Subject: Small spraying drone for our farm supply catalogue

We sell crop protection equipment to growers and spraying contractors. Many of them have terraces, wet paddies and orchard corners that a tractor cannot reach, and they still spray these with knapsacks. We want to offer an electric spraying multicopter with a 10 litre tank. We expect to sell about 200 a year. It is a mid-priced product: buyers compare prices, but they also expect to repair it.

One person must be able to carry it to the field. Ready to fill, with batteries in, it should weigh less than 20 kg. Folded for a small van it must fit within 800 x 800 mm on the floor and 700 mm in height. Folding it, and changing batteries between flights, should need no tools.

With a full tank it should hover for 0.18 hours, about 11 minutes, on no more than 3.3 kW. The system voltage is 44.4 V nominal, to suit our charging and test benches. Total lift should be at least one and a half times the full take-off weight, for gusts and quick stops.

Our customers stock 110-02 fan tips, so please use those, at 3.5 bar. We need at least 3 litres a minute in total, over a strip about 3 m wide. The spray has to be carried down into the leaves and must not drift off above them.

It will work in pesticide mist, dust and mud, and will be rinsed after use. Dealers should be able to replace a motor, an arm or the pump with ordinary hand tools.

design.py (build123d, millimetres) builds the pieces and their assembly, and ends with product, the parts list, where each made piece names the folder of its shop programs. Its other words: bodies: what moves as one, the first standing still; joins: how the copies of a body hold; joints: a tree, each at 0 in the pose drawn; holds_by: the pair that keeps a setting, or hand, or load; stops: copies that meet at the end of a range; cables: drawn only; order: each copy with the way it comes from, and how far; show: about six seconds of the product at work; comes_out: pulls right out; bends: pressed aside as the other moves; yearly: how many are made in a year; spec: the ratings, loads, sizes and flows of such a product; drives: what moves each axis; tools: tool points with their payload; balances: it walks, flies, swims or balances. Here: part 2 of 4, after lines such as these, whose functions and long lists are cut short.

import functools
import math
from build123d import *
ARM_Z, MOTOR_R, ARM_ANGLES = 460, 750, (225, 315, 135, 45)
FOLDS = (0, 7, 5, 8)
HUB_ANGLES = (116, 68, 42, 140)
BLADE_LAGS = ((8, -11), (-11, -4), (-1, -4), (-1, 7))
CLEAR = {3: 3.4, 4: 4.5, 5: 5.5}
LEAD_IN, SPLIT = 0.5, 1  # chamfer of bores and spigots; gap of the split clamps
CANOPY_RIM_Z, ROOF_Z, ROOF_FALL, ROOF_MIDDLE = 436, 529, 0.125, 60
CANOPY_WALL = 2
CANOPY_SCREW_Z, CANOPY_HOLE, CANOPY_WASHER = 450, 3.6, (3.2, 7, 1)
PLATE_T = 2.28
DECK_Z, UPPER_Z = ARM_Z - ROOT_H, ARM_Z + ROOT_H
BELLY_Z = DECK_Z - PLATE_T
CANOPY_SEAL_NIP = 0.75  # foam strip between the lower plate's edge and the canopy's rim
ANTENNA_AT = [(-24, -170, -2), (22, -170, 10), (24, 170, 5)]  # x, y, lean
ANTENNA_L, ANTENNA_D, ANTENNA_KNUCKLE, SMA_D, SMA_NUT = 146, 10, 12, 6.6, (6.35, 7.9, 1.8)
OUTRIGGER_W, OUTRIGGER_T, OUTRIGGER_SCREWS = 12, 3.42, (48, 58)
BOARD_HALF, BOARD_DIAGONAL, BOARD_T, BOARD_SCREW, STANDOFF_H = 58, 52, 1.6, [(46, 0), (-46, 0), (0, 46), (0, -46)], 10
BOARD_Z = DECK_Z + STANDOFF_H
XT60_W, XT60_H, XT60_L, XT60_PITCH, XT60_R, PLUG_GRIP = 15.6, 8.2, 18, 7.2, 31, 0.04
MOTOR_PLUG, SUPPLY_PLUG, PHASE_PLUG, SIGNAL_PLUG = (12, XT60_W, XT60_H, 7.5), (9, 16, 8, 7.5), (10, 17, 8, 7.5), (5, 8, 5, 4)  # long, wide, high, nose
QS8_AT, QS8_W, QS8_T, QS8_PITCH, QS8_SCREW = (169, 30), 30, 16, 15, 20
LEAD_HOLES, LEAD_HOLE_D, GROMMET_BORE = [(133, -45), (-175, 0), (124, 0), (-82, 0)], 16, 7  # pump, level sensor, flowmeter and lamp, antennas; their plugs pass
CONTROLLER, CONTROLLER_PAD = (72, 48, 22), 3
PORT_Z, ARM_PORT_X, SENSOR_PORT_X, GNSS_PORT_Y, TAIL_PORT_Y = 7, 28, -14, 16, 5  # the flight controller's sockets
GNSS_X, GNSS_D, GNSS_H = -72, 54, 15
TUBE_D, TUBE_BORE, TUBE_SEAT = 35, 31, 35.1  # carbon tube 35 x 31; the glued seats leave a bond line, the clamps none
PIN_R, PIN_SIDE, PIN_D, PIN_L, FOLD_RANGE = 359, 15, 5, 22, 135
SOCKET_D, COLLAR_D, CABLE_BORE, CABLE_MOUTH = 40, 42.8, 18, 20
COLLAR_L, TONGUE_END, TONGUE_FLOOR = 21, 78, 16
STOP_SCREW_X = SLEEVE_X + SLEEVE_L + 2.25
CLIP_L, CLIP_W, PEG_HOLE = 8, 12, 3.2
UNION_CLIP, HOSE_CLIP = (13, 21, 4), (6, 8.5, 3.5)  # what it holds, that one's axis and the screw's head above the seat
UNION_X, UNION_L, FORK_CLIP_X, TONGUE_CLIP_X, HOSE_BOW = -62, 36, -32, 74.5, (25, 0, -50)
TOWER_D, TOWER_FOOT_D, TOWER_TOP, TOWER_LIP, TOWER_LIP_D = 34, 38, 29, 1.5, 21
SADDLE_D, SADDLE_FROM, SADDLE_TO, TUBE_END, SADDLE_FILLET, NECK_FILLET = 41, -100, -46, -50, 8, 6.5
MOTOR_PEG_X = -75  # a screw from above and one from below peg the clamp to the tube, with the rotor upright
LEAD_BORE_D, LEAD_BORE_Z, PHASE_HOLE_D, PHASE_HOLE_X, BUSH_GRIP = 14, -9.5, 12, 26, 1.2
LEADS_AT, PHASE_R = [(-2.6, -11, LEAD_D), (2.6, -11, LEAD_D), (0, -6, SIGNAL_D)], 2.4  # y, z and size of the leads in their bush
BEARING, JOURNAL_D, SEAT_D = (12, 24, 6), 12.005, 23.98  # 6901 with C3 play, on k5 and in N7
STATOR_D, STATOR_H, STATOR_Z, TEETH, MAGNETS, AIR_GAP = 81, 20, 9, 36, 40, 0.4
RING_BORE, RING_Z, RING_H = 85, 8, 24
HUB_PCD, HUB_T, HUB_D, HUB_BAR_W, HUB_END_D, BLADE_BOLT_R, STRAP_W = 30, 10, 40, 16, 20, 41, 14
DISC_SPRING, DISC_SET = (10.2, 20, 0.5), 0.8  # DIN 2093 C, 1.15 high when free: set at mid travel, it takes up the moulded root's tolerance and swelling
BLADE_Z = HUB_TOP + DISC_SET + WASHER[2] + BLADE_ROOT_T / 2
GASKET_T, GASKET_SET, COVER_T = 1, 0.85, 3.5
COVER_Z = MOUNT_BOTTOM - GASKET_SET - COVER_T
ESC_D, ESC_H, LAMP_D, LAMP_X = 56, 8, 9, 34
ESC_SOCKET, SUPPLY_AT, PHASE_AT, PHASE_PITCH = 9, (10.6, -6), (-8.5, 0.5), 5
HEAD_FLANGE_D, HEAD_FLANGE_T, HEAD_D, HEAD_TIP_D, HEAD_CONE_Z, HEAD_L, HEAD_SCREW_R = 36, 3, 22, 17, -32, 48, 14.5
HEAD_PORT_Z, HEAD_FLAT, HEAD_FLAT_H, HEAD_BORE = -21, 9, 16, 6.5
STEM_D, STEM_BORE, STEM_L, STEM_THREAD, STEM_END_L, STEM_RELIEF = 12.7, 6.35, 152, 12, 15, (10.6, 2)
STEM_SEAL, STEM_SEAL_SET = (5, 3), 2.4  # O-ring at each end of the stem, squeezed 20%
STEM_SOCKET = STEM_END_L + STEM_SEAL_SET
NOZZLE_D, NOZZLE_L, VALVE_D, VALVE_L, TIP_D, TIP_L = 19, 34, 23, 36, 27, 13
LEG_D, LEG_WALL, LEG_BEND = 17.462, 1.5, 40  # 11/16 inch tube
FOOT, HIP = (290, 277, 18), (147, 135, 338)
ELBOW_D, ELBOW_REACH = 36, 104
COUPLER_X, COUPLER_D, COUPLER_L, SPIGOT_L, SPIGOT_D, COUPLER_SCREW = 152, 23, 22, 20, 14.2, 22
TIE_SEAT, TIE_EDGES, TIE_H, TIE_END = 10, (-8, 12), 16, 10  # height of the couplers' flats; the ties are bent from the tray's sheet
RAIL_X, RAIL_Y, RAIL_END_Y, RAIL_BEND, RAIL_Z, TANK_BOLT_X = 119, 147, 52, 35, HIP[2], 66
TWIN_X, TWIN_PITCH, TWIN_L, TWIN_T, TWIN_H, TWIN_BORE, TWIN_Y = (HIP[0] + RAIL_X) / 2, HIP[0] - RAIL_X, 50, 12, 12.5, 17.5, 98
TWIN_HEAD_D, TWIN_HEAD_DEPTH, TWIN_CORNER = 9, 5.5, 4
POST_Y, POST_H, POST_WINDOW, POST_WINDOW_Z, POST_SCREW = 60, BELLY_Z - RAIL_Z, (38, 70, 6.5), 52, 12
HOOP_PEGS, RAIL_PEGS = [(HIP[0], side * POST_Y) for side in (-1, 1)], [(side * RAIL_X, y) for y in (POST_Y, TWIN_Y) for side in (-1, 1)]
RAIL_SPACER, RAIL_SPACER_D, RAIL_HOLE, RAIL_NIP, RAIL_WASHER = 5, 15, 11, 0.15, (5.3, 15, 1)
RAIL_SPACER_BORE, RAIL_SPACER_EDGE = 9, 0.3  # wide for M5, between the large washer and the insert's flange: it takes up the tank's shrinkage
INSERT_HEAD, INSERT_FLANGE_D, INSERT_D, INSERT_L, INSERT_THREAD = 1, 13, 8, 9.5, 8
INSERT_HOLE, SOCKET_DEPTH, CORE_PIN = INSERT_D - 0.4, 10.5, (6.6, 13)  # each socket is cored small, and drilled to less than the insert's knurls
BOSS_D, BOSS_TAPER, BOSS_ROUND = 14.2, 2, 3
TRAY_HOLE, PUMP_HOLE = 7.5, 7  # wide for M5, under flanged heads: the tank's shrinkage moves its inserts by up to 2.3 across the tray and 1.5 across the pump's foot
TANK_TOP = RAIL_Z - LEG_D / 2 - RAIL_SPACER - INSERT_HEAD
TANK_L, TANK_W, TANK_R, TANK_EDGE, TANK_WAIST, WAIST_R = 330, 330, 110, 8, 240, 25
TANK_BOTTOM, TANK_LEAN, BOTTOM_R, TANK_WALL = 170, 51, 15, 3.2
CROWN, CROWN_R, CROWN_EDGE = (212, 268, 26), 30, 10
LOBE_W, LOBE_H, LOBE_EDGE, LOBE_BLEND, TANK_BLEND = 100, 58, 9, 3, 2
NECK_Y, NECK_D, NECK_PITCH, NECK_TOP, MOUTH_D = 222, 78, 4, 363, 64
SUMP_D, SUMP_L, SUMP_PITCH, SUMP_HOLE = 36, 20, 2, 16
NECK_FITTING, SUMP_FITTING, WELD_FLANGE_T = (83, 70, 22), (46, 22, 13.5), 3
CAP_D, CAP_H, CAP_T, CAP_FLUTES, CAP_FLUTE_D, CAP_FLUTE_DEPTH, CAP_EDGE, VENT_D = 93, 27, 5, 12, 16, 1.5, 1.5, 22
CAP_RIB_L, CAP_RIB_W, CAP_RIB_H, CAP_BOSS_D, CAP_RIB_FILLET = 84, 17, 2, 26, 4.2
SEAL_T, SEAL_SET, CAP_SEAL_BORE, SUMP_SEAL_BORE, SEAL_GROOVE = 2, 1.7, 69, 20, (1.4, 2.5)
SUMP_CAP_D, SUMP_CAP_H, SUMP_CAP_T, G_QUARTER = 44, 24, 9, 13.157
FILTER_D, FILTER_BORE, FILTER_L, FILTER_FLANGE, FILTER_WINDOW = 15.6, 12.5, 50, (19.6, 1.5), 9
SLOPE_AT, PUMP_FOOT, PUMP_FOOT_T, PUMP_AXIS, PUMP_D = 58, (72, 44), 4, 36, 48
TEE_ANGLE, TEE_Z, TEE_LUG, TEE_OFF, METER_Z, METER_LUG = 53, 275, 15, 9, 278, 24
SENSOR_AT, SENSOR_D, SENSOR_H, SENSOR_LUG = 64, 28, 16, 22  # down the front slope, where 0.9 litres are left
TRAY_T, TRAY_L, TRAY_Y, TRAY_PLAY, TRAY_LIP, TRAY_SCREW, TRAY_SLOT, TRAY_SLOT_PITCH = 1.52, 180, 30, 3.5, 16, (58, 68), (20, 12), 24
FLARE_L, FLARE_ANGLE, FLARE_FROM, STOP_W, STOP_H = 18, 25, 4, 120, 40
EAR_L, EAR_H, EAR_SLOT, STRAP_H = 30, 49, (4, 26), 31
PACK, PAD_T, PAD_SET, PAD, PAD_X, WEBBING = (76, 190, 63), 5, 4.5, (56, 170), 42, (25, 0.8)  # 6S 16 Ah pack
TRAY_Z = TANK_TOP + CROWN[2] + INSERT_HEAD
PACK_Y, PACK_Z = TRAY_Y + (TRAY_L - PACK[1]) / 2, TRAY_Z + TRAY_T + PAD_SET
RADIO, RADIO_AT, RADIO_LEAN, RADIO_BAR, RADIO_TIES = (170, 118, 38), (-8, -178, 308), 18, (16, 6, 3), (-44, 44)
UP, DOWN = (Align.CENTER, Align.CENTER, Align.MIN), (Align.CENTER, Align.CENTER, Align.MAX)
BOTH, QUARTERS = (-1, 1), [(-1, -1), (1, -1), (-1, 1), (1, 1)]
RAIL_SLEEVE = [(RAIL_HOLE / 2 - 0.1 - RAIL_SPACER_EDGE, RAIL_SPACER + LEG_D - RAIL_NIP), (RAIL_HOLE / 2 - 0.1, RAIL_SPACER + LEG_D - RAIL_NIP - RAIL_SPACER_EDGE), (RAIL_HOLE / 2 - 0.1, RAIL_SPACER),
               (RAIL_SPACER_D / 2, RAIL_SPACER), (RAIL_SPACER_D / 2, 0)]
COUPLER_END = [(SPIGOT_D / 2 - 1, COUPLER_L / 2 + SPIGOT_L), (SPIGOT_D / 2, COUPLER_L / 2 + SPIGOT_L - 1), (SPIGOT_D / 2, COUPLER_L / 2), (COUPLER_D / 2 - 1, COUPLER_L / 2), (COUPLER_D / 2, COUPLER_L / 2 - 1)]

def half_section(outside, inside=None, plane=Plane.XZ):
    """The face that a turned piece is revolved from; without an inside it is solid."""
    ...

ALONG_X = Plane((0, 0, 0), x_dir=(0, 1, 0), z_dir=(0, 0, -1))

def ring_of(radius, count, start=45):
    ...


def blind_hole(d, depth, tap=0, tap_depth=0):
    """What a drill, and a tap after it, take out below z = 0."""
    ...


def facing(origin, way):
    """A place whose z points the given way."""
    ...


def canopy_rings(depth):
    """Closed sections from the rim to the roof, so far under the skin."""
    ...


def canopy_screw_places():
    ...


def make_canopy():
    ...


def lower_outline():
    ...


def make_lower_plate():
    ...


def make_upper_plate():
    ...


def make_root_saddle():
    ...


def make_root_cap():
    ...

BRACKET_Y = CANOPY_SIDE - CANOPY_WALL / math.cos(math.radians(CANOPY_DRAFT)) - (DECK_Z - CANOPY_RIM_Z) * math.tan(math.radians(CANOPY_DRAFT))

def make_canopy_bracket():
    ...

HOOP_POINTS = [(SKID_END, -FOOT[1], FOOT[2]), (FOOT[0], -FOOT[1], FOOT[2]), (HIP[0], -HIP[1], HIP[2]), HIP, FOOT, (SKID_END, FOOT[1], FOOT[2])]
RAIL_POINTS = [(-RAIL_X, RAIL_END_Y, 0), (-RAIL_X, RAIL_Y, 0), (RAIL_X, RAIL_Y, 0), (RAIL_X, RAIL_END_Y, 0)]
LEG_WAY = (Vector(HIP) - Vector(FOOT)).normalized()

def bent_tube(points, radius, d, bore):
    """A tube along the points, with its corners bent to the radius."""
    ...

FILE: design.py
def make_leg_hoop():
    with BuildPart() as hoop:
        add(bent_tube(HOOP_POINTS, LEG_BEND, LEG_D, LEG_D - 2 * LEG_WALL))
        with Locations(*[(COUPLER_X + COUPLER_SCREW, side * FOOT[1], FOOT[2]) for side in BOTH]):
            Cylinder(CLEAR[4] / 2, LEG_D, align=UP, mode=Mode.SUBTRACT)
        with Locations(*[(x, y, RAIL_Z) for x, y in HOOP_PEGS]):
            Cylinder(3 / 2, LEG_D, align=DOWN, mode=Mode.SUBTRACT)  # M3
    return hoop.part


def make_tank_rail():
    with BuildPart() as rail:
        add(bent_tube(RAIL_POINTS, RAIL_BEND, LEG_D, LEG_D - 2 * LEG_WALL))
        with Locations(*[(side * TANK_BOLT_X, RAIL_Y) for side in BOTH]):
            Hole(RAIL_HOLE / 2)
        with Locations(*RAIL_PEGS):
            Cylinder(3 / 2, LEG_D, align=DOWN, mode=Mode.SUBTRACT)  # M3
    return rail.part


def make_rail_spacer():
    """Its sleeve passes through the rail, so that the tank's bolt cannot crush the tube."""
    with BuildPart() as spacer:
        revolve(half_section(RAIL_SLEEVE), Axis.Z)
        Hole(RAIL_SPACER_BORE / 2)
    return spacer.part


def make_skid_tube():
    with BuildPart() as skid:
        with BuildSketch(Plane.YZ):
            Circle(LEG_D / 2)
            Circle(LEG_D / 2 - LEG_WALL, mode=Mode.SUBTRACT)
        extrude(amount=COUPLER_X - COUPLER_L / 2, both=True)
        with GridLocations(2 * (COUPLER_X - COUPLER_SCREW), 0, 2, 1):
            Cylinder(CLEAR[4] / 2, LEG_D, align=UP, mode=Mode.SUBTRACT)
    return skid.part


def make_skid_coupler():
    with BuildPart() as coupler:
        revolve(half_section(COUPLER_END + [(r, -x) for r, x in COUPLER_END[::-1]], plane=ALONG_X), Axis.X)
        with Locations((0, 0, TIE_SEAT)):  # the flat for the skid tie
            Box(2 * COUPLER_L, COUPLER_D, COUPLER_D, align=UP, mode=Mode.SUBTRACT)
        with GridLocations(COUPLER_SCREW, 0, 3, 1):
            Hole(4 / 2)  # M4
    return coupler.part


def make_skid_tie():
    """An angle from skid to skid, which keeps the legs from spreading; it goes on once the tank is in."""
    with BuildPart() as tie:
        extrude(Plane.XZ * tray_section(*TIE_EDGES, TIE_H), amount=FOOT[1] + TIE_END, both=True)
        with Locations(*[(0, side * FOOT[1]) for side in BOTH]):
            Hole(CLEAR[4] / 2)
    return tie.part


def twin_half(height):
    """A half of the clamp that holds hoop and rail side by side; the tubes run along y."""
    with BuildSketch(Plane.XZ) as half:
        with Locations((0, SPLIT / 2)):
            Rectangle(TWIN_L, height - SPLIT / 2, align=(Align.CENTER, Align.MIN))
        fillet(half.vertices().group_by(Axis.Y)[-1], TWIN_CORNER)
        with GridLocations(TWIN_PITCH, 0, 2, 1):
            Circle(TWIN_BORE / 2, mode=Mode.SUBTRACT)
    return half.sketch


def make_clamp_base():
    with BuildPart() as base:
        extrude(twin_half(TWIN_H), amount=TWIN_T / 2, both=True)
        Hole(5 / 2)  # M5
        with GridLocations(TWIN_PITCH, 0, 2, 1):
            Hole(PEG_HOLE / 2)
    return base.part


def make_clamp_top():
    with BuildPart() as top:
        extrude(twin_half(TWIN_H), amount=TWIN_T / 2, both=True)
        with Locations((0, 0, TWIN_H)):
            CounterBoreHole(CLEAR[5] / 2, TWIN_HEAD_D / 2, TWIN_HEAD_DEPTH)
    return top.part


def leg_bracket_profile():
    with BuildSketch(Plane.XZ) as window:
        with Locations((0, POST_WINDOW_Z)):
            RectangleRounded(*POST_WINDOW)
    return twin_half(POST_H) - window.sketch


def make_leg_bracket():
    with BuildPart() as bracket:
        extrude(leg_bracket_profile(), amount=TWIN_T / 2, both=True)
        with Locations((0, 0, POST_H)):  # the clamp screw and its driver pass the top bar
            CounterBoreHole(CLEAR[5] / 2, TWIN_HEAD_D / 2, POST_H - POST_WINDOW_Z)
        with Locations(*[(side * POST_SCREW, 0, POST_H) for side in BOTH]):
            Cylinder(4 / 2, POST_H - POST_WINDOW_Z, align=DOWN, mode=Mode.SUBTRACT)  # M4
    return bracket.part


@functools.cache
def tank_body(wall=0):
    """The tank's outside, or the room that lies a wall within it."""
    top, waist, bottom = TANK_TOP - wall, TANK_WAIST + wall * math.tan(math.radians(TANK_LEAN / 2)), TANK_BOTTOM + wall
    level = lambda shapes, z: shapes.filter_by_position(Axis.Z, z - 0.01, z + 0.01)
    with BuildPart() as body:
        with BuildSketch(Plane.XY.offset(waist)):
            RectangleRounded(TANK_L - 2 * wall, TANK_W - 2 * wall, TANK_R - wall)
        extrude(amount=top - waist)
        extrude(body.faces().sort_by(Axis.Z)[0], amount=waist - bottom, taper=TANK_LEAN)
        fillet(level(body.edges(), waist), WAIST_R - wall)
        fillet(level(body.edges(), bottom), BOTTOM_R - wall)
        with BuildSketch(Plane.XY.offset(top)):  # the lobe that carries the filler neck
            with Locations((0, NECK_Y - LOBE_W / 2)):
                SlotCenterToCenter(LOBE_W, LOBE_W - 2 * wall, rotation=90)
        extrude(amount=2 * wall - LOBE_H)
        fillet(level(body.edges(), TANK_TOP - LOBE_H + wall).filter_by(lambda e: e.center().Y > TANK_W / 2 + 1), LOBE_EDGE - wall)
        fillet(body.edges().filter_by(lambda e: all(abs(p.X) < LOBE_W / 2 + 0.01 and abs(p.Y + wall - TANK_W / 2) < 0.01 for p in (e @ 0, e @ 1))
                                      and TANK_TOP - LOBE_H - 1 < e.center().Z < top - 1), LOBE_BLEND + wall)
        fillet(level(body.faces(), top)[0].edges(), TANK_EDGE - wall)
        with BuildSketch(Plane.XY.offset(top)):  # the crown between the rails
            RectangleRounded(CROWN[0] - 2 * wall, CROWN[1] - 2 * wall, CROWN_R - wall)
        extrude(amount=CROWN[2])
        fillet(level(body.edges(), top + CROWN[2]), CROWN_EDGE - wall)
        fillet(level(body.faces().filter_by(Axis.Z), top)[0].inner_wires().edges(), TANK_BLEND + wall)
    return body.part


def corner_place(sx, sy):
    """On the tank's round corner: z points out of the wall and y up."""
    out = Vector(sx * math.cos(math.radians(TEE_ANGLE)), sy * math.sin(math.radians(TEE_ANGLE)))
    return Plane(Vector(sx * (TANK_L / 2 - TANK_R), sy * (TANK_W / 2 - TANK_R), TEE_Z) + out * TANK_R, x_dir=Vector(0, 0, 1).cross(out), z_dir=out).location


TEE_PLACES = [corner_place(1, -1), corner_place(-1, -1), corner_place(-1, 1)]
METER_PLACE = Plane((TANK_L / 2, 0, METER_Z), x_dir=(0, 1, 0), z_dir=(1, 0, 0)).location
NECK_PLACE, SUMP_PLACE = Pos(0, NECK_Y, TANK_TOP), Pos(0, 0, TANK_BOTTOM) * Rot(180, 0, 0)
SLOPE = Pos(TANK_L / 2, 0, TANK_WAIST) * Rot(0, 90 + TANK_LEAN, 0)
PUMP_PLACE, SENSOR_PLACE = SLOPE * Pos(SLOPE_AT, 0), Rot(0, 0, 180) * SLOPE * Pos(SENSOR_AT, 0)
RAIL_INSERTS = [Pos(sx * TANK_BOLT_X, sy * RAIL_Y, TANK_TOP) for sx, sy in QUARTERS]
TRAY_INSERTS = [Pos(sx * TRAY_SCREW[0], TRAY_Y + sy * TRAY_SCREW[1], TANK_TOP + CROWN[2]) for sx, sy in QUARTERS]
PUMP_INSERTS = [PUMP_PLACE * Pos(sx * PUMP_FOOT[0] / 2, sy * PUMP_FOOT[1] / 2) for sx, sy in QUARTERS]
LUG_INSERTS = [*(place * Pos(0, TEE_LUG) for place in TEE_PLACES), METER_PLACE * Pos(0, METER_LUG), SENSOR_PLACE * Pos(0, SENSOR_LUG)]
TANK_INSERTS = RAIL_INSERTS + TRAY_INSERTS + PUMP_INSERTS + LUG_INSERTS


@functools.cache
def cored_socket():
    """The blind hole that a pin of the mould leaves for an insert; it is deep enough to clear the point of the drill that sizes it."""
    with BuildPart() as socket:
        Cylinder(CORE_PIN[0] / 2, CORE_PIN[1], align=DOWN)
        fillet(socket.edges().sort_by(Axis.Z)[0], 1)
    return socket.part


def make_tank():
    """The wall closes over each insert's socket as a blind boss, so that only neck and sump pass through it."""
    with BuildPart() as boss:
        with BuildSketch():
            Circle(BOSS_D / 2)
        extrude(amount=1 - CORE_PIN[1] - TANK_WALL, taper=BOSS_TAPER)
        fillet(boss.edges().sort_by(Axis.Z)[0], BOSS_ROUND)
    with BuildPart() as tank:
        add(tank_body())
        add(tank_body(TANK_WALL), mode=Mode.SUBTRACT)
        with Locations(*[place * Pos(0, 0, -1) for place in TANK_INSERTS]):
            add(boss.part)
        with Locations(*TANK_INSERTS):
            add(cored_socket(), mode=Mode.SUBTRACT)
            add(blind_hole(INSERT_HOLE, SOCKET_DEPTH), mode=Mode.SUBTRACT)
        for place, d in ((NECK_PLACE, NECK_FITTING[1]), (SUMP_PLACE, SUMP_FITTING[1])):
            with Locations(place):
                Cylinder(d / 2, 3 * TANK_WALL, mode=Mode.SUBTRACT)
    return tank.part


def weld_fitting(d, length, flange, pilot, _):
    """The outside of a threaded fitting whose flange lies on z = 0, from its mouth to its pilot."""
    return [(d / 2 - 1, length), (d / 2, length - 1), (d / 2, WELD_FLANGE_T), (flange / 2, WELD_FLANGE_T), (flange / 2, 0), (pilot / 2 - 0.2, 0), (pilot / 2 - 0.2, -WELD_FLANGE_T)]


NECK_L = NECK_TOP - TANK_TOP


def make_filler_neck():
    with BuildPart() as neck:
        revolve(half_section(weld_fitting(NECK_D, NECK_L, *NECK_FITTING)), Axis.Z)
        Hole(MOUTH_D / 2)
    return neck.part


def make_sump_spigot():
    with BuildPart() as spigot:
        revolve(half_section(weld_fitting(SUMP_D, SUMP_L, *SUMP_FITTING)), Axis.Z)
        Hole(SUMP_HOLE / 2)
    return spigot.part


def screw_cap(d, height, top, thread, relief):
    """Outside and inside of a cap whose mouth is at z = 0, with a thread relief and a groove for the seal under its top."""
    outside = [(d / 2 - LEAD_IN, 0), (d / 2, LEAD_IN), (d / 2, height - CAP_EDGE), (d / 2 - CAP_EDGE, height)]
    r, floor, (deep, wide) = thread / 2, height - top, SEAL_GROOVE
    return outside, [(r, 0), (r, floor - relief), (r + 0.2, floor - relief), (r + 0.2, floor - wide), (r + deep, floor - wide), (r + deep, floor)]


CAP_RELIEF, SUMP_RELIEF, VENT_HOLE = 7.5, 5, 12.2


def cap_rib():
    with BuildSketch(Plane.XY.offset(CAP_H)) as rib:
        Rectangle(CAP_D, CAP_RIB_W)
        Circle(CAP_BOSS_D / 2)
        fillet(rib.vertices().filter_by(lambda v: abs(abs(v.Y) - CAP_RIB_W / 2) < 0.01 and abs(v.X) < CAP_BOSS_D), CAP_RIB_FILLET)
        Circle(CAP_RIB_L / 2, mode=Mode.INTERSECT)
    return rib.sketch


def make_filler_cap():
    outside, inside = screw_cap(CAP_D, CAP_H, CAP_T, NECK_D, CAP_RELIEF)
    with BuildPart() as cap:
        revolve(half_section(outside, inside + [(0, CAP_H - CAP_T), (0, CAP_H)]), Axis.Z)
        extrude(cap_rib(), amount=CAP_RIB_H)
        with PolarLocations((CAP_D + CAP_FLUTE_D) / 2 - CAP_FLUTE_DEPTH, CAP_FLUTES):
            Hole(CAP_FLUTE_D / 2)
        Hole(VENT_HOLE / 2)
    return cap.part


def make_sump_cap():
    outside, inside = screw_cap(SUMP_CAP_D, SUMP_CAP_H, SUMP_CAP_T, SUMP_D, SUMP_RELIEF)
    with BuildPart() as cap:
        revolve(half_section(outside, inside + [(0, SUMP_CAP_H - SUMP_CAP_T), (0, SUMP_CAP_H)]), Axis.Z)
        Hole(G_QUARTER / 2)  # G1/4
    return cap.part


FILLER_SEAL, SUMP_SEAL = (NECK_D + 2, CAP_SEAL_BORE), (SUMP_D + 2, SUMP_SEAL_BORE)


def make_filler_seal():
    with BuildPart() as seal:
        Cylinder(FILLER_SEAL[0] / 2, SEAL_T, align=UP)
        Hole(FILLER_SEAL[1] / 2)
    return seal.part


def make_sump_seal():
    with BuildPart() as seal:
        Cylinder(SUMP_SEAL[0] / 2, SEAL_T, align=UP)
        Hole(SUMP_SEAL[1] / 2)
    return seal.part


# The packs slide in from -y between the tray's flared lips, up to its stop; one strap from ear to ear holds them against that
TRAY_HALF, TRAY_END, LIP_FROM = PACK[0] + TRAY_PLAY + TRAY_T, TRAY_L / 2 + TRAY_T, FLARE_L - TRAY_L / 2
FLOOR_HALF, FLOOR_END, FLARE_AT = TRAY_HALF - 2 * TRAY_T, TRAY_END - 2 * TRAY_T, LIP_FROM - 3
EAR_Y = LIP_FROM + EAR_L / 2


def tray_section(left, right, height):
    """The tray's sheet, bent up at both sides, from left to right."""
    with BuildSketch() as section:
        for inset, mode in ((0, Mode.ADD), (TRAY_T, Mode.SUBTRACT)):
            with Locations((0, inset)):
                RectangleRounded(2 * (right - inset), 2 * height, 2 * TRAY_T - inset, align=(Align.CENTER, Align.MIN), mode=mode)
        with Locations((left, 0)):
            Rectangle(right - left, height, align=Align.MIN, mode=Mode.INTERSECT)
    return section.sketch


def tray_flare():
    turn, inside = math.radians(FLARE_ANGLE), TRAY_HALF - TRAY_T
    with BuildSketch(Plane.XY.offset(FLARE_FROM)) as flare:
        with BuildLine():
            FilletPolyline((inside, LIP_FROM), (inside, FLARE_AT), (inside + FLARE_L * math.sin(turn), FLARE_AT - FLARE_L * math.cos(turn)), radius=2 * TRAY_T)
            offset(amount=TRAY_T, side=Side.LEFT)
        make_face()
    return flare.sketch


def make_battery_tray():
    with BuildPart() as tray:
        extrude(Plane.XZ.offset(-LIP_FROM) * tray_section(-TRAY_HALF, TRAY_HALF, EAR_H), amount=FLOOR_END - LIP_FROM, dir=(0, 1, 0))
        with BuildSketch(Plane.YZ):
            with Locations((LIP_FROM + EAR_L, TRAY_LIP)):
                Rectangle(TRAY_L, EAR_H, align=Align.MIN)
            with Locations((EAR_Y, STRAP_H)):
                RectangleRounded(*EAR_SLOT, 1)
        extrude(amount=TRAY_HALF, both=True, mode=Mode.SUBTRACT)
        extrude(Plane.YZ * tray_section(0, TRAY_END, STOP_H), amount=STOP_W / 2, both=True)
        with Locations((0, -TRAY_L / 2)):
            Box(2 * FLOOR_HALF, FLARE_L, TRAY_T, align=(Align.CENTER, Align.MIN, Align.MIN))
        mirror(extrude(tray_flare(), amount=TRAY_LIP - FLARE_FROM, dir=(0, 0, 1)), Plane.YZ)
        with BuildSketch():
            with GridLocations(0, TRAY_SLOT_PITCH, 1, 6):
                SlotOverall(*TRAY_SLOT)
            with GridLocations(2 * TRAY_SCREW[0], 2 * TRAY_SCREW[1], 2, 2):
                Circle(TRAY_HOLE / 2)
        extrude(amount=TRAY_T, mode=Mode.SUBTRACT)
    return tray.part


PAD_HOLES, PAD_HOLE_D, PAD_CORNER = [(TRAY_SCREW[0] - PAD_X, side * TRAY_SCREW[1]) for side in BOTH], 16, 4


def make_battery_pad():
    with BuildPart() as pad:
        with BuildSketch():
            RectangleRounded(*PAD, PAD_CORNER)
            with Locations(*PAD_HOLES):
                Circle(PAD_HOLE_D / 2, mode=Mode.SUBTRACT)
        extrude(amount=PAD_T)
    return pad.part


def make_controller_pad():
    with BuildPart() as pad:
        with BuildSketch():
            RectangleRounded(CONTROLLER[0] - 8, CONTROLLER[1] - 8, 4)
        extrude(amount=CONTROLLER_PAD)
    return pad.part


# Bought parts

BUTTON_HEADS = {2.5: (4.7, 1.4, 1.5), 3: (5.7, 1.65, 2), 4: (7.6, 2.2, 2.5), 5: (9.5, 2.75, 3)}  # ISO 7380: across, high, key
CAP_HEADS = {2.5: (4.5, 2.5, 2), 3: (5.5, 3, 2.5), 4: (7, 4, 3), 5: (8.5, 5, 4)}  # ISO 4762
SCREW_FLANGE = (11.8, 1)  # ISO 7380-2, M5: across, thick


@functools.cache
def make_screw(d, length, button=True):
    across, high, key = (BUTTON_HEADS if button else CAP_HEADS)[d]
    head = [(across / 2, 0.15 * high), (0.45 * across, 0.4 * high), (0.36 * across, 0.75 * high), (0.22 * across, high)] if button else [(across / 2, 0.9 * high), (0.45 * across, high)]
    with BuildPart() as screw:
        revolve(half_section([(0.38 * d, -length), (d / 2, 0.12 * d - length), (d / 2, 0), (across / 2, 0), *head]), Axis.Z)
        with BuildSketch(Plane.XY.offset(high)):
            RegularPolygon(key / 2, 6, major_radius=False)
        extrude(amount=-0.6 * high, mode=Mode.SUBTRACT)
    return screw.part


def make_flanged_screw(length):
    """An M5 button head whose flange covers a wide hole, and which is no higher than the plain one."""
    plain = make_screw(5, length)
    with BuildPart() as screw:
        add(plain)
        Cylinder(SCREW_FLANGE[0] / 2, SCREW_FLANGE[1], align=UP)
    return screw.part


def make_spring_pin():
    with BuildPart() as pin:
        Cylinder(PIN_D / 2, PIN_L, align=UP)
        chamfer(pin.edges().filter_by(GeomType.CIRCLE), 0.4)
        Hole(PIN_D / 4)
    return pin.part


def make_ring(bore, outside, height):
    """A washer, a spacer or a bearing's inner ring."""
    with BuildPart() as ring:
        Cylinder(outside / 2, height, align=UP)
        Hole(bore / 2)
    return ring.part


def make_o_ring(bore, cord):
    with BuildPart() as ring:
        Torus((bore + cord) / 2, cord / 2)
    return ring.part


def make_disc_spring():
    """As fitted: its inner edge stands on the bush's foot and its outer edge under the washer."""
    bore, outside, sheet = DISC_SPRING
    with BuildPart() as spring:
        revolve(half_section([(outside / 2, DISC_SET - sheet), (outside / 2, DISC_SET)], [(bore / 2, 0), (bore / 2, sheet)]), Axis.Z)
    return spring.part


def plug_nose(size, grip=0):
    """The keyed nose by which a plug enters its socket, along -x."""
    with BuildPart() as nose:
        with BuildSketch(Plane.YZ):
            Trapezoid(size[1] - 2 + grip, size[2] - 2 + grip, 75)
        extrude(amount=-size[3] - (0 if grip else 0.5))
    return nose.part


def make_plug(size):
    with BuildPart() as plug:
        Box(*size[:3], align=(Align.MIN, Align.CENTER, Align.CENTER))
        add(plug_nose(size, PLUG_GRIP))
    return plug.part


def make_panel_nut(thread, across, height):
    with BuildPart() as nut:
        with BuildSketch():
            RegularPolygon(across / 2, 6, major_radius=False)
            Circle(thread / 2, mode=Mode.SUBTRACT)
        extrude(amount=height)
    return nut.part


def make_lead_seal(bore, length, leads):
    """A rubber plug with a hole (x, y, d) for each lead."""
    with BuildPart() as seal:
        Cylinder((bore + BUSH_GRIP) / 2, length, align=UP)
        for x, y, d in leads:
            with Locations((x, y)):
                Hole(d / 2)
    return seal.part


def make_bearing_outer_ring():
    with BuildPart() as ring:
        Cylinder(BEARING[1] / 2, BEARING[2], align=UP)
        with Locations((0, 0, 0), (0, 0, BEARING[2])):
            Cylinder(10.2, 0.6, mode=Mode.SUBTRACT)  # the seals lie back from the faces
        Hole(7.95)
    return ring.part


EXTERNAL_CIRCLIP_T = 1  # ring thickness

EXTERNAL_CIRCLIP_LUG = 3.3  # height of the lugs, across the ring
EXTERNAL_CIRCLIP_B = 1.8  # ring's width opposite the gap
EXTERNAL_CIRCLIP_HOLE = 1.7  # plier holes
EXTERNAL_CIRCLIP_WIDE = 3.4  # width of a lug, along the ring
EXTERNAL_CIRCLIP_GROOVE = 11.5  # groove diameter
EXTERNAL_CIRCLIP_GAP = 3.3  # gap between the lugs, fitted


def make_external_circlip_ring():
    inner = EXTERNAL_CIRCLIP_GROOVE / 2  # it sits on the groove's floor
    across = EXTERNAL_CIRCLIP_GAP / 2 + EXTERNAL_CIRCLIP_WIDE / 2  # from the middle to a plier hole
    with BuildPart() as ring:
        with BuildSketch() as flat:
            with Locations((0, 0.2 * EXTERNAL_CIRCLIP_B)):
                Circle(inner + 0.8 * EXTERNAL_CIRCLIP_B)  # off centre: the ring thins towards its lugs
            with Locations((-across, -0.6 * inner), (across, -0.6 * inner)):
                Rectangle(EXTERNAL_CIRCLIP_WIDE, inner + EXTERNAL_CIRCLIP_LUG, align=(Align.CENTER, Align.MAX))
            Circle(inner + EXTERNAL_CIRCLIP_LUG, mode=Mode.INTERSECT)
            Circle(inner, mode=Mode.SUBTRACT)
            Rectangle(EXTERNAL_CIRCLIP_GAP, inner + 2 * EXTERNAL_CIRCLIP_LUG, align=(Align.CENTER, Align.MAX), mode=Mode.SUBTRACT)
            fillet(flat.vertices(), 0.15 * EXTERNAL_CIRCLIP_B)
            down = math.sqrt((inner + EXTERNAL_CIRCLIP_LUG - EXTERNAL_CIRCLIP_HOLE) ** 2 - across**2)
            with Locations((-across, -down), (across, -down)):
                Circle(EXTERNAL_CIRCLIP_HOLE / 2, mode=Mode.SUBTRACT)  # for the pliers
        extrude(amount=EXTERNAL_CIRCLIP_T)
    return ring.part


YOKE_R, TOOTH_W, SHOE, COIL_W, END_TURN = 27, 2, (1.3, 5.6), 4.5, 3


def stator_lamination():
    with BuildSketch() as lamination:
        Circle(YOKE_R)
        with PolarLocations(STATOR_D / 2, TEETH):
            Rectangle(STATOR_D / 2 - YOKE_R + 1, TOOTH_W, align=(Align.MAX, Align.CENTER))
            Rectangle(*SHOE, align=(Align.MAX, Align.CENTER))
        Circle(STATOR_D / 2 - 0.1, mode=Mode.INTERSECT)
        Circle(TOWER_D / 2 + 0.03, mode=Mode.SUBTRACT)
        with PolarLocations((YOKE_R + TOWER_D / 2) / 2, 6):
            Circle(3, mode=Mode.SUBTRACT)
    return lamination.sketch


def make_stator_core():
    with BuildPart() as core:
        extrude(stator_lamination(), amount=STATOR_H)
    return core.part


def make_stator_winding():
    length = STATOR_D / 2 - YOKE_R - SHOE[0] - 0.6
    with BuildPart() as winding:
        with Locations((0, 0, STATOR_H / 2)):
            with PolarLocations(YOKE_R + 0.2 + length / 2, TEETH):
                Box(length, COIL_W, STATOR_H + 2 * END_TURN)
                Box(length, TOOTH_W, STATOR_H, mode=Mode.SUBTRACT)
        with BuildSketch(Plane.XY.offset(-END_TURN - 0.5)):  # the ring of phase links
            Circle(YOKE_R + 2)
            Circle(YOKE_R - 3, mode=Mode.SUBTRACT)
        extrude(amount=2)
    return winding.part


def make_magnet_ring():
    with BuildPart() as magnets:
        with BuildSketch():
            Circle(RING_BORE / 2 - 0.03)
            Circle(STATOR_D / 2 + AIR_GAP, mode=Mode.SUBTRACT)
            with PolarLocations(STATOR_D / 2 + AIR_GAP, MAGNETS):
                Rectangle(2, 1, mode=Mode.SUBTRACT)
        extrude(amount=STATOR_H)
    return magnets.part


ESC_PORT_Z = ESC_H + ESC_SOCKET / 2
SUPPLY_PORT, PHASE_PORT = Pos(*SUPPLY_AT, ESC_PORT_Z) * Rot(0, 0, -90), Pos(*PHASE_AT, ESC_PORT_Z) * Rot(0, 0, 90)


def make_speed_controller():
    with BuildPart() as esc:
        Cylinder(ESC_D / 2, ESC_H, align=UP)  # transistors and capacitors, potted on their heat spreader
        for port, size in ((SUPPLY_PORT, SUPPLY_PLUG), (PHASE_PORT, PHASE_PLUG)):
            with Locations(port):
                Box(ESC_SOCKET, size[1], ESC_SOCKET, align=(Align.MAX, Align.CENTER, Align.CENTER))
                add(plug_nose(size), mode=Mode.SUBTRACT)
    return esc.part


def make_navigation_lamp():
    with BuildPart() as lamp:
        revolve(half_section([(2, -4), (4.5, -2.5), (5.5, -1), (5.5, 0), (LAMP_D / 2 - 0.1, 0), (LAMP_D / 2 - 0.1, 8)]), Axis.Z)
    return lamp.part


def make_outer_tube():
    with BuildPart() as tube:
        with BuildSketch(Plane.YZ.offset(TONGUE_FLOOR)):
            Circle(TUBE_D / 2)
            Circle(TUBE_BORE / 2, mode=Mode.SUBTRACT)
        extrude(amount=MOTOR_R - PIN_R + TUBE_END - TONGUE_FLOOR)
        with Locations((STOP_SCREW_X, 0)):
            Cylinder(2.7 / 2, TUBE_D, align=UP, mode=Mode.SUBTRACT)
        with Locations((TONGUE_CLIP_X, 0)):
            Cylinder(PEG_HOLE / 2, TUBE_D, align=DOWN, mode=Mode.SUBTRACT)
        with Locations((MOTOR_R - PIN_R + MOTOR_PEG_X, 0)):
            Hole(3.1 / 2)  # drilled in one jig with the holes at the hinge
    return tube.part


def make_hose_clip(d, reach, floor):
    """A snap clip for a hose or fitting along x; its screw lies under that, and its hollow foot sits on the arm, whose top is at z = 0."""
    with BuildPart() as clip:
        with BuildSketch(Plane.YZ):
            with Locations((0, reach)):
                Rectangle(CLIP_W, reach + 2, align=(Align.CENTER, Align.MAX))
            with Locations((0, -SADDLE_D / 2)):
                Circle(SADDLE_D / 2, mode=Mode.SUBTRACT)
            with Locations((0, reach)):
                Circle(d / 2 + 2)
                Circle(d / 2, mode=Mode.SUBTRACT)
                Rectangle(d - 1.2, d, align=(Align.CENTER, Align.MIN), mode=Mode.SUBTRACT)
        extrude(amount=CLIP_L / 2, both=True)
        with Locations((0, 0, reach)):
            CounterBoreHole(PEG_HOLE / 2, 3, reach - floor)
            Cylinder(3, d, align=UP, mode=Mode.SUBTRACT)
    return clip.part


def make_hose_union():
    """A straight push-in union; it takes 8 mm hose at z = 0 and 6 mm hose at its other end."""
    r = UNION_CLIP[0] / 2
    with BuildPart() as union:
        revolve(half_section([(r, 0), (r, 2), (5, 2), (5, 3), (r, 3), (r, UNION_L - 1), (r - 1, UNION_L)], [(4, 0), (4, 17), (2, 17), (2, UNION_L - 15), (3, UNION_L - 15), (3, UNION_L)]), Axis.Z)
    return union.part


FITTING_L, COLLAR_OUT, ELBOW_DROP, PORT_REACH = 16.5, 2.5, 22, 21


def make_stem_fitting():
    with BuildPart() as fitting:
        revolve(half_section([(3, -5), (3, 0), (5.9, 0), (5.9, FITTING_L)], [(1.5, -5), (1.5, 2), (3.1, 2), (3.1, FITTING_L - 5), (4, FITTING_L - 5), (4, FITTING_L)]), Axis.Z)
        with BuildSketch():
            RegularPolygon(6, 6, major_radius=False)
            Circle(4, mode=Mode.SUBTRACT)
        extrude(amount=4)
    return fitting.part


def make_release_collar(hose):
    with BuildPart() as collar:
        revolve(half_section([(hose / 2 + 1, -5), (hose / 2 + 1, 0), (hose / 2 + 2.6, 0), (hose / 2 + 2.6, COLLAR_OUT)], [(hose / 2 + 0.1, -5), (hose / 2 + 0.1, COLLAR_OUT)]), Axis.Z)
    return collar.part


def make_hose_elbow(hose, thread, thread_l, hexagon):
    """A push-in elbow that hangs under its seat, with its mouth toward +x."""
    body, bore = hose / 2 + 3, min(hose / 2 - 1, thread / 2 - 2)
    with BuildPart() as elbow:
        with BuildSketch():
            RegularPolygon(hexagon / 2, 6, major_radius=False)
        extrude(amount=-6)
        Cylinder(thread / 2, thread_l, align=UP)
        Cylinder(hexagon / 2 - 0.5, ELBOW_DROP, align=DOWN)
        with Locations(facing((-body, 0, -ELBOW_DROP), (1, 0, 0))):
            Cylinder(body, body + PORT_REACH, align=UP)
        with Locations(facing((-bore - 0.5, 0, -ELBOW_DROP), (1, 0, 0))):
            Cylinder(hose / 2 - 0.5, 2 * PORT_REACH, align=UP, mode=Mode.SUBTRACT)
        with Locations((0, 0, -ELBOW_DROP)):
            Cylinder(bore, 2 * ELBOW_DROP, align=UP, mode=Mode.SUBTRACT)
    return elbow.part


def make_nozzle_body():
    valve_z = -NOZZLE_L / 2 + 3
    with BuildPart() as nozzle:
        revolve(half_section([(7, -NOZZLE_L - 6), (7, -NOZZLE_L), (NOZZLE_D / 2, -NOZZLE_L), (NOZZLE_D / 2, -2), (NOZZLE_D / 2 - 2, 0)]), Axis.Z)
        with Locations(facing((0, 0, valve_z), (-1, 0, 0))):  # the drip valve and its knob
            Cylinder(7, 14, align=UP)
            Cylinder(5.5, VALVE_L, align=UP)
        with Locations(facing((-12, 0, valve_z), (-1, 0, 0))):
            Cylinder(VALVE_D / 2, 13, align=UP)
        Cylinder(STEM_THREAD / 2, STEM_SOCKET, align=DOWN, mode=Mode.SUBTRACT)
        Hole(2.5)
    return nozzle.part


def make_nozzle_tip():
    with BuildPart() as tip:
        revolve(half_section([(4, -TIP_L), (5, 4 - TIP_L), (TIP_D / 2 - 2.5, 4 - TIP_L), (TIP_D / 2 - 2.5, 0)], [(0.6, -TIP_L), (2.5, -6), (7, -6), (7, 0)]), Axis.Z)
        with PolarLocations(TIP_D / 2 - 2, 4):
            Box(4, 4, TIP_L - 4, align=DOWN)  # wings
    return tip.part


def make_skid_elbow(side):
    foot = Vector(FOOT[0], side * FOOT[1], FOOT[2])
    with BuildPart() as elbow:
        add(bent_tube([foot - Vector(ELBOW_REACH, 0), foot, foot + Vector(LEG_WAY.X, side * LEG_WAY.Y, LEG_WAY.Z) * ELBOW_REACH], LEG_BEND, ELBOW_D, LEG_D - 0.3))
    return elbow.part


def make_tank_insert():
    """Its flange lies on the tank's skin; the wall flows into its two opposed knurls, which are drawn smooth, at the size of its hole."""
    with BuildPart() as insert:
        Cylinder(INSERT_HOLE / 2, INSERT_L, align=DOWN)
        chamfer(insert.edges().sort_by(Axis.Z)[0], LEAD_IN)
        Cylinder(INSERT_FLANGE_D / 2, INSERT_HEAD, align=UP)
        with Locations((0, 0, -INSERT_THREAD)):
            Cylinder(5 / 2, INSERT_L, align=UP, mode=Mode.SUBTRACT)  # M5
    return insert.part


PUMP_BACK, PUMP_FRONT, PUMP_HEAD, PUMP_PORT, PUMP_FLANGE = -48, 36, (58, 38), (46, 58), 9
PUMP_SHAFT = Plane((0, 0, PUMP_AXIS), x_dir=(1, 0, 0), z_dir=(0, 1, 0))
PUMP_SCREWS = [(sx * 20.5, sy * 20.5) for sx, sy in QUARTERS]


def pump_outline(hole):
    with BuildSketch(PUMP_SHAFT.offset(PUMP_FRONT)) as outline:
        RectangleRounded(PUMP_HEAD[0], PUMP_HEAD[0], 14)
        with Locations(*PUMP_SCREWS):
            Circle(hole / 2, mode=Mode.SUBTRACT)
    return outline.sketch


def make_pump_motor():
    with BuildPart() as motor:
        with BuildSketch(Plane.XY.offset(INSERT_HEAD)):
            RectangleRounded(PUMP_FOOT[0] + 14, PUMP_FOOT[1] + 14, 7)
            with GridLocations(*PUMP_FOOT, 2, 2):
                Circle(PUMP_HOLE / 2, mode=Mode.SUBTRACT)
        extrude(amount=PUMP_FOOT_T)
        with Locations((0, 0, INSERT_HEAD)):
            Box(24, PUMP_FOOT[1], PUMP_AXIS - PUMP_D / 2 + 4, align=UP)
        with Locations(PUMP_SHAFT.offset(PUMP_BACK)):
            Cylinder(PUMP_D / 2, PUMP_FRONT - PUMP_BACK, align=UP)
        extrude(pump_outline(4), amount=-PUMP_FLANGE)
        room = [(4.03, PUMP_BACK + 6), (4.03, PUMP_BACK + 14), (14.5, PUMP_BACK + 14), (14.5, 0), (4.03, 0), (4.03, 12), (21, 12), (21, PUMP_FRONT)]
        revolve(PUMP_SHAFT.location * half_section(room), Axis(PUMP_SHAFT.origin, PUMP_SHAFT.z_dir), mode=Mode.SUBTRACT)
    return motor.part


def make_pump_rotor():
    with BuildPart() as rotor:
        revolve(half_section([(4, PUMP_BACK + 6.1), (4, PUMP_BACK + 14.1), (14, PUMP_BACK + 14.1), (14, -0.1), (4, -0.1), (4, 24)]), Axis.Z)
        with Locations(Pos(0, 0, 24) * Rot(0, 5, 0)):
            Cylinder(18, 6)  # wobble plate
    return rotor.part


def make_pump_head():
    with BuildPart() as head:
        extrude(pump_outline(CLEAR[4]), amount=PUMP_HEAD[1])
        with BuildSketch(PUMP_SHAFT.offset(PUMP_FRONT)):  # three pistons on the diaphragm
            with PolarLocations(12, 3, 90):
                Circle(5)
        extrude(amount=-7)
        with BuildSketch(PUMP_SHAFT.offset(PUMP_FRONT + 3)):  # their chambers
            with PolarLocations(12, 3, 90):
                Circle(9)
        extrude(amount=PUMP_PORT[1] - PUMP_FRONT - 3, mode=Mode.SUBTRACT)
        with Locations(facing((0, PUMP_PORT[1], PUMP_AXIS), (1, 0, 0))):
            Cylinder(9, 2 * PUMP_PORT[0])
            Cylinder(3.5, 2 * PUMP_PORT[0], mode=Mode.SUBTRACT)
        with Locations(PUMP_SHAFT.offset(PUMP_FRONT + PUMP_HEAD[1])):  # the cap of the bypass valve, which opens from the outlet back to the inlet
            Cylinder(8, 10, align=UP)
    return head.part


LUG_H, METER_D, METER_OFF, METER_REACH = 4, 34, 14, 34


def lug(reach):
    """The tab by which a unit is screwed to one of the tank's inserts."""
    with BuildSketch(Plane.XY.offset(INSERT_HEAD)) as tab:
        with Locations((0, reach / 2)):
            SlotCenterToCenter(reach, 12, rotation=90)
        with Locations((0, reach)):
            Circle(CLEAR[5] / 2, mode=Mode.SUBTRACT)
    return tab.sketch


def make_flowmeter():
    with BuildPart() as meter:
        extrude(lug(METER_LUG), amount=LUG_H)
        with Locations((0, 0, INSERT_HEAD)):
            Cylinder(METER_D / 2, 2 * METER_OFF, align=UP)
        with Locations(facing((0, 0, METER_OFF), (1, 0, 0))):
            Cylinder(7, 2 * METER_REACH)
            Cylinder(3, 2 * METER_REACH, mode=Mode.SUBTRACT)
    return meter.part


TEE_PORTS = [facing((0, 0, TEE_OFF), way) * Pos(0, 0, PORT_REACH) for way in ((1, 0, 0), (-1, 0, 0), (0, 0, 1))]


def make_hose_tee():
    with BuildPart() as tee:
        extrude(lug(TEE_LUG), amount=LUG_H)
        with Locations(*TEE_PORTS[:2]):
            Cylinder(7, PORT_REACH, align=DOWN)
        with Locations(TEE_PORTS[2]):
            Cylinder(6.8, PORT_REACH, align=DOWN)
            Cylinder(2.8, PORT_REACH, align=DOWN, mode=Mode.SUBTRACT)
        with Locations(*TEE_PORTS[:2]):
            Cylinder(3, PORT_REACH, align=DOWN, mode=Mode.SUBTRACT)
        with Locations(*TEE_PORTS):
            Cylinder(5, 5, align=DOWN, mode=Mode.SUBTRACT)
    return tee.part


def make_level_sensor():
    """It lies against the tank and feels the liquid through the wall."""
    with BuildPart() as sensor:
        extrude(lug(SENSOR_LUG), amount=LUG_H)
        Cylinder(SENSOR_D / 2, SENSOR_H, align=UP)
    return sensor.part


def make_vent_valve():
    with BuildPart() as vent:
        revolve(half_section([(6, -10), (6, 0), (VENT_D / 2, 0), (VENT_D / 2, 4), (VENT_D / 2 - 2, 6)], [(3, -10), (3, 3), (0.75, 3), (0.75, 6)]), Axis.Z)
    return vent.part


def make_strainer():
    mouth = MOUTH_D / 2 - 0.4
    with BuildPart() as strainer:
        revolve(half_section([(mouth - 6, -80), (mouth, 0), (mouth + 2.4, 0), (mouth + 2.4, 1.2)], [(0, -80), (0, -79), (mouth - 7, -79), (mouth - 1, 1.2)]), Axis.Z)
        with Locations((0, 0, -80)):
            with GridLocations(6, 0, 7, 1):
                Box(2, 26, 4, mode=Mode.SUBTRACT)
    return strainer.part


def make_sump_filter():
    """Its flange lies between the sump cap and the spigot, and it comes out with the cap."""
    flange, thick = FILTER_FLANGE
    with BuildPart() as cage:
        Cylinder(flange / 2, thick, align=UP)
        Cylinder(FILTER_D / 2, FILTER_L, align=UP)
        Cylinder(FILTER_BORE / 2, FILTER_L - thick, align=UP, mode=Mode.SUBTRACT)
        with Locations((0, 0, FILTER_L / 2)):
            Box(FILTER_WINDOW, flange, FILTER_L - 4 * thick, mode=Mode.SUBTRACT)
    return cage.part


def make_canopy_seal():
    """As it sits, squeezed between the edge of the lower plate and the canopy."""
    with BuildPart() as seal:
        with BuildSketch():
            add(Pos(0, 0, -CANOPY_RIM_Z) * Face(canopy_rings(CANOPY_WALL - CANOPY_SEAL_NIP)[0]))
            add(lower_outline(), mode=Mode.SUBTRACT)
        extrude(amount=DECK_Z - CANOPY_RIM_Z, dir=(0, 0, 1))
    return seal.part


def make_case(size, corner=3):
    """A battery pack or an electronic unit, standing on z = 0."""
    with BuildPart() as case:
        with BuildSketch():
            RectangleRounded(size[0], size[1], corner)
        extrude(amount=size[2])
        chamfer(case.edges().group_by(Axis.Z)[-1], corner / 3)
    return case.part


def side_port(x, side):
    return Pos(x, side * CONTROLLER[1] / 2, PORT_Z) * Rot(0, 0, side * 90)


def end_port(end, y):
    return Pos(end * CONTROLLER[0] / 2, y, PORT_Z) * Rot(0, 0, 90 - end * 90)


# Four arms; power and pump; radio receiver and level sensor; satellite receiver; status lamp and flowmeter
CONTROLLER_PORTS = [*(side_port(sx * ARM_PORT_X, sy) for sx, sy in QUARTERS), *(side_port(x, side) for x in (0, SENSOR_PORT_X) for side in BOTH),
                    end_port(-1, GNSS_PORT_Y), *(end_port(1, side * TAIL_PORT_Y) for side in BOTH)]


def make_flight_controller():
    case = make_case(CONTROLLER)
    with BuildPart() as controller:
        add(case)
        with Locations(*CONTROLLER_PORTS):
            add(plug_nose(SIGNAL_PLUG), mode=Mode.SUBTRACT)
    return controller.part


def make_satellite_receiver():
    with BuildPart() as puck:
        Cylinder(GNSS_D / 2, GNSS_H, align=UP)
        fillet(puck.edges().group_by(Axis.Z)[-1], 4)
    return puck.part


def make_battery_strap():
    """Round the packs' ends and through the slots in the tray's ears; each end is turned back on itself."""
    wide, thick = WEBBING
    front, slot = PACK_Y - PACK[1] / 2 - TRAY_Y, EAR_Y - EAR_SLOT[0] / 2
    with BuildPart() as strap:
        with BuildSketch():
            with Locations((0, PACK_Y - TRAY_Y)):
                RectangleRounded(2 * (PACK[0] + thick), PACK[1] + 2 * thick, 3 + thick)
                RectangleRounded(2 * PACK[0], PACK[1], 3, mode=Mode.SUBTRACT)
            with Locations((0, slot + thick)):
                Rectangle(2 * TRAY_HALF, -2 * front, align=(Align.CENTER, Align.MAX), mode=Mode.INTERSECT)
            with Locations(*[(side * (PACK[0] + TRAY_HALF + thick) / 2, (slot + LIP_FROM) / 2) for side in BOTH]):
                Rectangle(TRAY_HALF + thick - PACK[0], slot - LIP_FROM + 2 * thick)
                Rectangle(TRAY_HALF - thick - PACK[0], slot - LIP_FROM, mode=Mode.SUBTRACT)
        extrude(amount=wide / 2, both=True)
    return strap.part


QS8_FLANGE, QS8_ABOVE, QS8_BELOW, QS8_PLUG = 4, 8, 12, 15


def make_battery_socket():
    with BuildPart() as socket:
        with BuildSketch():
            RectangleRounded(QS8_T + 4, 2 * QS8_SCREW + 8, 3)
            with GridLocations(0, 2 * QS8_SCREW, 1, 2):
                Circle(3 / 2, mode=Mode.SUBTRACT)
        extrude(amount=QS8_FLANGE)
        with BuildSketch(Plane.XY.offset(-QS8_BELOW)):
            RectangleRounded(QS8_T, QS8_W, 1.5)
        extrude(amount=QS8_BELOW + QS8_ABOVE)
        with BuildSketch(Plane.XY.offset(-QS8_BELOW)):
            Trapezoid(QS8_W - 2, QS8_T - 2, 75, rotation=90)
        extrude(amount=9, mode=Mode.SUBTRACT)
    return socket.part


def make_battery_plug():
    with BuildPart() as plug:
        with BuildSketch():
            RectangleRounded(QS8_T, QS8_W, 1.5)
        extrude(amount=-QS8_PLUG)
        with BuildSketch():
            Trapezoid(QS8_W - 2 + PLUG_GRIP, QS8_T - 2 + PLUG_GRIP, 75, rotation=90)
        extrude(amount=8.5)
    return plug.part


MOTOR_PORT = Pos(XT60_L, 0, XT60_H / 2)


def make_motor_socket():
    with BuildPart() as socket:
        Box(XT60_L, XT60_W, XT60_H, align=(Align.MIN, Align.CENTER, Align.MIN))
        with Locations(MOTOR_PORT):
            add(plug_nose(MOTOR_PLUG), mode=Mode.SUBTRACT)
    return socket.part


HEXAGON_STANDOFF_M = 3  # thread, major diameter
HEXAGON_STANDOFF_L = 10  # length
HEXAGON_STANDOFF_AF = 5.5  # width across flats
HEXAGON_STANDOFF_DEPTH = 5.0  # thread depth from each end; half of L where it runs right through


def make_standoff():
    up = (Align.CENTER, Align.CENTER, Align.MIN)
    with BuildPart() as standoff:
        Cylinder(0.59 * HEXAGON_STANDOFF_AF, HEXAGON_STANDOFF_L, align=up)
        chamfer(standoff.edges().filter_by(GeomType.CIRCLE), 0.08 * HEXAGON_STANDOFF_AF)  # turned ends, which cut the hexagon's corners
        with BuildSketch():
            RegularPolygon(HEXAGON_STANDOFF_AF / 2, 6, major_radius=False, rotation=30)
        extrude(amount=HEXAGON_STANDOFF_L, mode=Mode.INTERSECT)
        with Locations((0, 0, 0), (0, 0, HEXAGON_STANDOFF_L - HEXAGON_STANDOFF_DEPTH)):
            Cylinder(HEXAGON_STANDOFF_M / 2, HEXAGON_STANDOFF_DEPTH, align=up, mode=Mode.SUBTRACT)  # threads, at their major diameter
    return standoff.part


def make_cable_bush():
    head, hole, bore = LEAD_HOLE_D / 2 + 2, LEAD_HOLE_D / 2, GROMMET_BORE / 2
    with BuildPart() as bush:
        revolve(half_section([(hole - 0.5, -2.5), (hole + 0.7, -0.5), (hole + 0.7, 0), (hole, 0), (hole, PLATE_T), (head, PLATE_T), (head, PLATE_T + 2)], [(bore, -2.5), (bore, PLATE_T + 2)]), Axis.Z)
    return bush.part


def make_antenna_socket():
    """An angled SMA bulkhead socket; its shoulder lies under the bracket, on z = 0."""
    with BuildPart() as socket:
        Box(8, 8, 8, align=DOWN)
        Cylinder(SMA_NUT[0] / 2, OUTRIGGER_T + 8, align=UP)
    return socket.part


def make_antenna(lean):
    with BuildPart() as antenna:
        Cylinder(ANTENNA_D / 2, ANTENNA_KNUCKLE, align=UP)
        with Locations((0, 0, ANTENNA_KNUCKLE)):
            Sphere(ANTENNA_D / 2 + 0.5)
        whip = Pos(0, 0, ANTENNA_KNUCKLE) * Rot(0, lean, 0)
        revolve(whip * half_section([(ANTENNA_D / 2 - 0.3, 0), (ANTENNA_D / 2 - 0.3, 0.35 * ANTENNA_L), (2.5, ANTENNA_L - 2), (1.5, ANTENNA_L)]), Axis(whip))
        Cylinder(SMA_NUT[0] / 2, 7, align=UP, mode=Mode.SUBTRACT)
    return antenna.part


RADIO_PLACE = Pos(*RADIO_AT) * Rot(90 - RADIO_LEAN, 0, 0)
RADIO_FOOT = (RADIO_PLACE.inverse() * Pos(RADIO_AT[0], -FOOT[1], FOOT[2])).position.Y + LEG_D / 2


def make_transmitter():
    """The hand transmitter, hung upside down by its handle; its phone holder stands on the skid."""
    wide, high, thick = RADIO
    with BuildPart() as radio:
        with BuildSketch():
            with Locations((0, -high / 2)):
                RectangleRounded(wide, high, 38)
        extrude(amount=thick)
        fillet(radio.edges().group_by(Axis.Z)[-1], 11)
        with Locations(*[(side * 47, -0.62 * high, thick) for side in BOTH]):  # gimbals and sticks
            Cylinder(22, 8, mode=Mode.SUBTRACT)
            Cone(13, 6, 12)
            Cylinder(3.5, 24, align=UP)
        with BuildSketch():
            Polygon((-34, 10 - high), (-34, RADIO_FOOT + 32), (-6, RADIO_FOOT), (6, RADIO_FOOT), (34, RADIO_FOOT + 32), (34, 10 - high), align=None)
        extrude(amount=14)
        with Locations((0, -high - 18, 14)):
            Box(56, 80, 10, align=UP)
        with Locations((0, -0.8 * high, thick + 3)):
            Cylinder(5, 90, rotation=(90, 0, 0))  # the holder's arm
        with Locations((-22, 2, thick - 12), (14, 1, thick - 23)):
            Cylinder(5, 120, rotation=(0, 90, 0))  # folded aerials
        with Locations((0, *RADIO_BAR[:2])):
            Cylinder(RADIO_BAR[2], 116, rotation=(0, 90, 0))
        with Locations(*[(side * 54, RADIO_BAR[0] / 2 - 3, RADIO_BAR[1]) for side in BOTH]):
            Box(5, RADIO_BAR[0] + 6, 5)
    return radio.part


def make_cable_tie():
    """Drawn round the rail, whose axis is x, and round the transmitter's handle."""
    bar = (Pos(0, RAIL_Y, -RAIL_Z) * RADIO_PLACE * Pos(0, *RADIO_BAR[:2])).position
    span, turn = math.hypot(bar.Y, bar.Z), math.degrees(math.atan2(bar.Z, bar.Y))
    lean = math.degrees(math.acos((LEG_D / 2 - RADIO_BAR[2]) / span))
    with BuildPart() as tie:
        with BuildSketch(Plane.YZ):
            for grow, mode in ((1.2, Mode.ADD), (0, Mode.SUBTRACT)):
                ends = [[at + Vector(radius + grow, 0).rotate(Axis.Z, turn + a) for a in angles] for at, radius, angles in
                        ((Vector(), LEG_D / 2, (lean, 180, -lean)), (Vector(bar.Y, bar.Z), RADIO_BAR[2], (-lean, 0, lean)))]
                with BuildLine():
                    for end, other in zip(ends, ends[::-1]):
                        ThreePointArc(*end)
                        Line(end[-1], other[0])
                make_face(mode=mode)
        extrude(amount=2.3, both=True)
    return tie.part


# Places

ARMS = [Pos(0, 0, ARM_Z) * Rot(0, 0, angle) for angle in ARM_ANGLES]
FORKS = [arm * Pos(PIN_R, 0) for arm in ARMS]
OUTERS = [fork * Pos(0, PIN_SIDE) * Rot(0, 0, fold) * Pos(0, -PIN_SIDE) for fork, fold in zip(FORKS, FOLDS)]
MOTORS = [outer * Pos(MOTOR_R - PIN_R, 0) for outer in OUTERS]
ROTORS = [Pos(motor.position) * Rot(0, 0, angle) for motor, angle in zip(MOTORS, HUB_ANGLES)]
BOLTS = [[rotor * Rot(0, 0, half) * Pos(BLADE_BOLT_R, 0) for half in (0, 180)] for rotor in ROTORS]
BLADES = [[bolt * Pos(0, 0, BLADE_Z) * Rot(0, 0, lag) for bolt, lag in zip(bolts, lags)] for bolts, lags in zip(BOLTS, BLADE_LAGS)]
HEADS = [motor * Pos(0, 0, COVER_Z) for motor in MOTORS]
NOZZLES = [head * Pos(0, 0, -HEAD_L - STEM_L) for head in HEADS]
FITTINGS = [head * Pos(-HEAD_FLAT, 0, HEAD_PORT_Z) * Rot(0, -90, 0) for head in HEADS]
UNIONS = [fork * Pos(UNION_X, 0, -SOCKET_D / 2 - UNION_CLIP[1]) for fork in FORKS]
SOCKETS = [Pos(0, 0, BOARD_Z + BOARD_T) * Rot(0, 0, angle) * Pos(XT60_R, 0) for angle in ARM_ANGLES]
HALF_TURNS = [Rot(0, 0, 180), Rot(0, 0, 0)]
FLIP, TO_X = Rot(180, 0, 0), Rot(0, 90, 0)
UNION_CLIPS = [fork * Pos(FORK_CLIP_X, 0, -SOCKET_D / 2) * FLIP for fork in FORKS]
HOSE_CLIPS = [[outer * Pos(TONGUE_CLIP_X, 0, -SOCKET_D / 2) * FLIP, motor * Pos(MOTOR_PEG_X, 0, -SADDLE_D / 2) * FLIP] for outer, motor in zip(OUTERS, MOTORS)]
ESCS = [head * Pos(0, 0, COVER_T) for head in HEADS]
BASE_PEGS = [turn * Pos(x, y, RAIL_Z - TWIN_H) * FLIP for pegs in (HOOP_PEGS, RAIL_PEGS[:2], RAIL_PEGS[2:]) for turn in HALF_TURNS for x, y in pegs]
TRAY_PLACE = Pos(0, TRAY_Y, TRAY_Z)
TWINS = [Pos(sx * TWIN_X, sy * y, RAIL_Z) for y in (TWIN_Y, POST_Y) for sx, sy in QUARTERS]
BRACKETS = [Pos(0, side * BRACKET_Y, DECK_Z) * Rot(0, 0, side * 90) for side in BOTH]
OUTRIGGERS = [Pos(x, y, BELLY_Z - OUTRIGGER_T) * Rot(0, 0, math.copysign(90, y)) for x, y, _ in ANTENNA_AT]
WHIPS = [Pos(x, y, BELLY_Z + SMA_NUT[2]) for x, y, _ in ANTENNA_AT]
QS8S = [Pos(QS8_AT[0], side * QS8_AT[1], DECK_Z) for side in BOTH]
CAP_PLACE = Pos(0, NECK_Y, NECK_TOP + SEAL_SET + CAP_T - CAP_H)
SUMP_Z = TANK_BOTTOM - SUMP_L - SEAL_SET
SUMP_ELBOW = Pos(0, 0, SUMP_Z - SUMP_CAP_T) * Rot(0, 0, 35)
TOP_Z = UPPER_Z + PLATE_T
CONTROLLER_PLACE = Pos(0, 0, TOP_Z + CONTROLLER_PAD)
SIGNAL_PORTS = [CONTROLLER_PLACE * port for port in CONTROLLER_PORTS]
PHASES = sorted(ring_of(PHASE_R, 3, 90))
VENT_NUT = (12, 15, 2.8)
STEM_SEAL_ZS = [-HEAD_L - STEM_L / 2 - side * (STEM_L / 2 + STEM_END_L + STEM_SEAL_SET / 2) for side in BOTH]

if __name__ == "__main__":
    saddle, root_cap, twin_base, insert = make_root_saddle(), make_root_cap(), make_clamp_base(), make_tank_insert()
    m3x6, m3x8, m4x10, m5x12 = make_screw(3, 6), make_screw(3, 8), make_screw(4, 10), make_screw(5, 12)
    once = functools.cache(lambda make, *sizes: make(*sizes))
    assembly = Compound(children=[
        Pos(0, 0, BELLY_Z) * make_lower_plate(),  # Lower plate-1
        Pos(0, 0, UPPER_Z) * make_upper_plate(),  # Upper plate-1
        Pos(0, 0, 0) * make_canopy(),  # Canopy-1
        Pos(0, 0, CANOPY_RIM_Z) * make_canopy_seal(),  # Canopy seal-1
        *[place * once(make_canopy_bracket) for place in BRACKETS],  # Canopy bracket
        *[place * once(make_ring, *CANOPY_WASHER) for place in canopy_screw_places()],  # Canopy washer
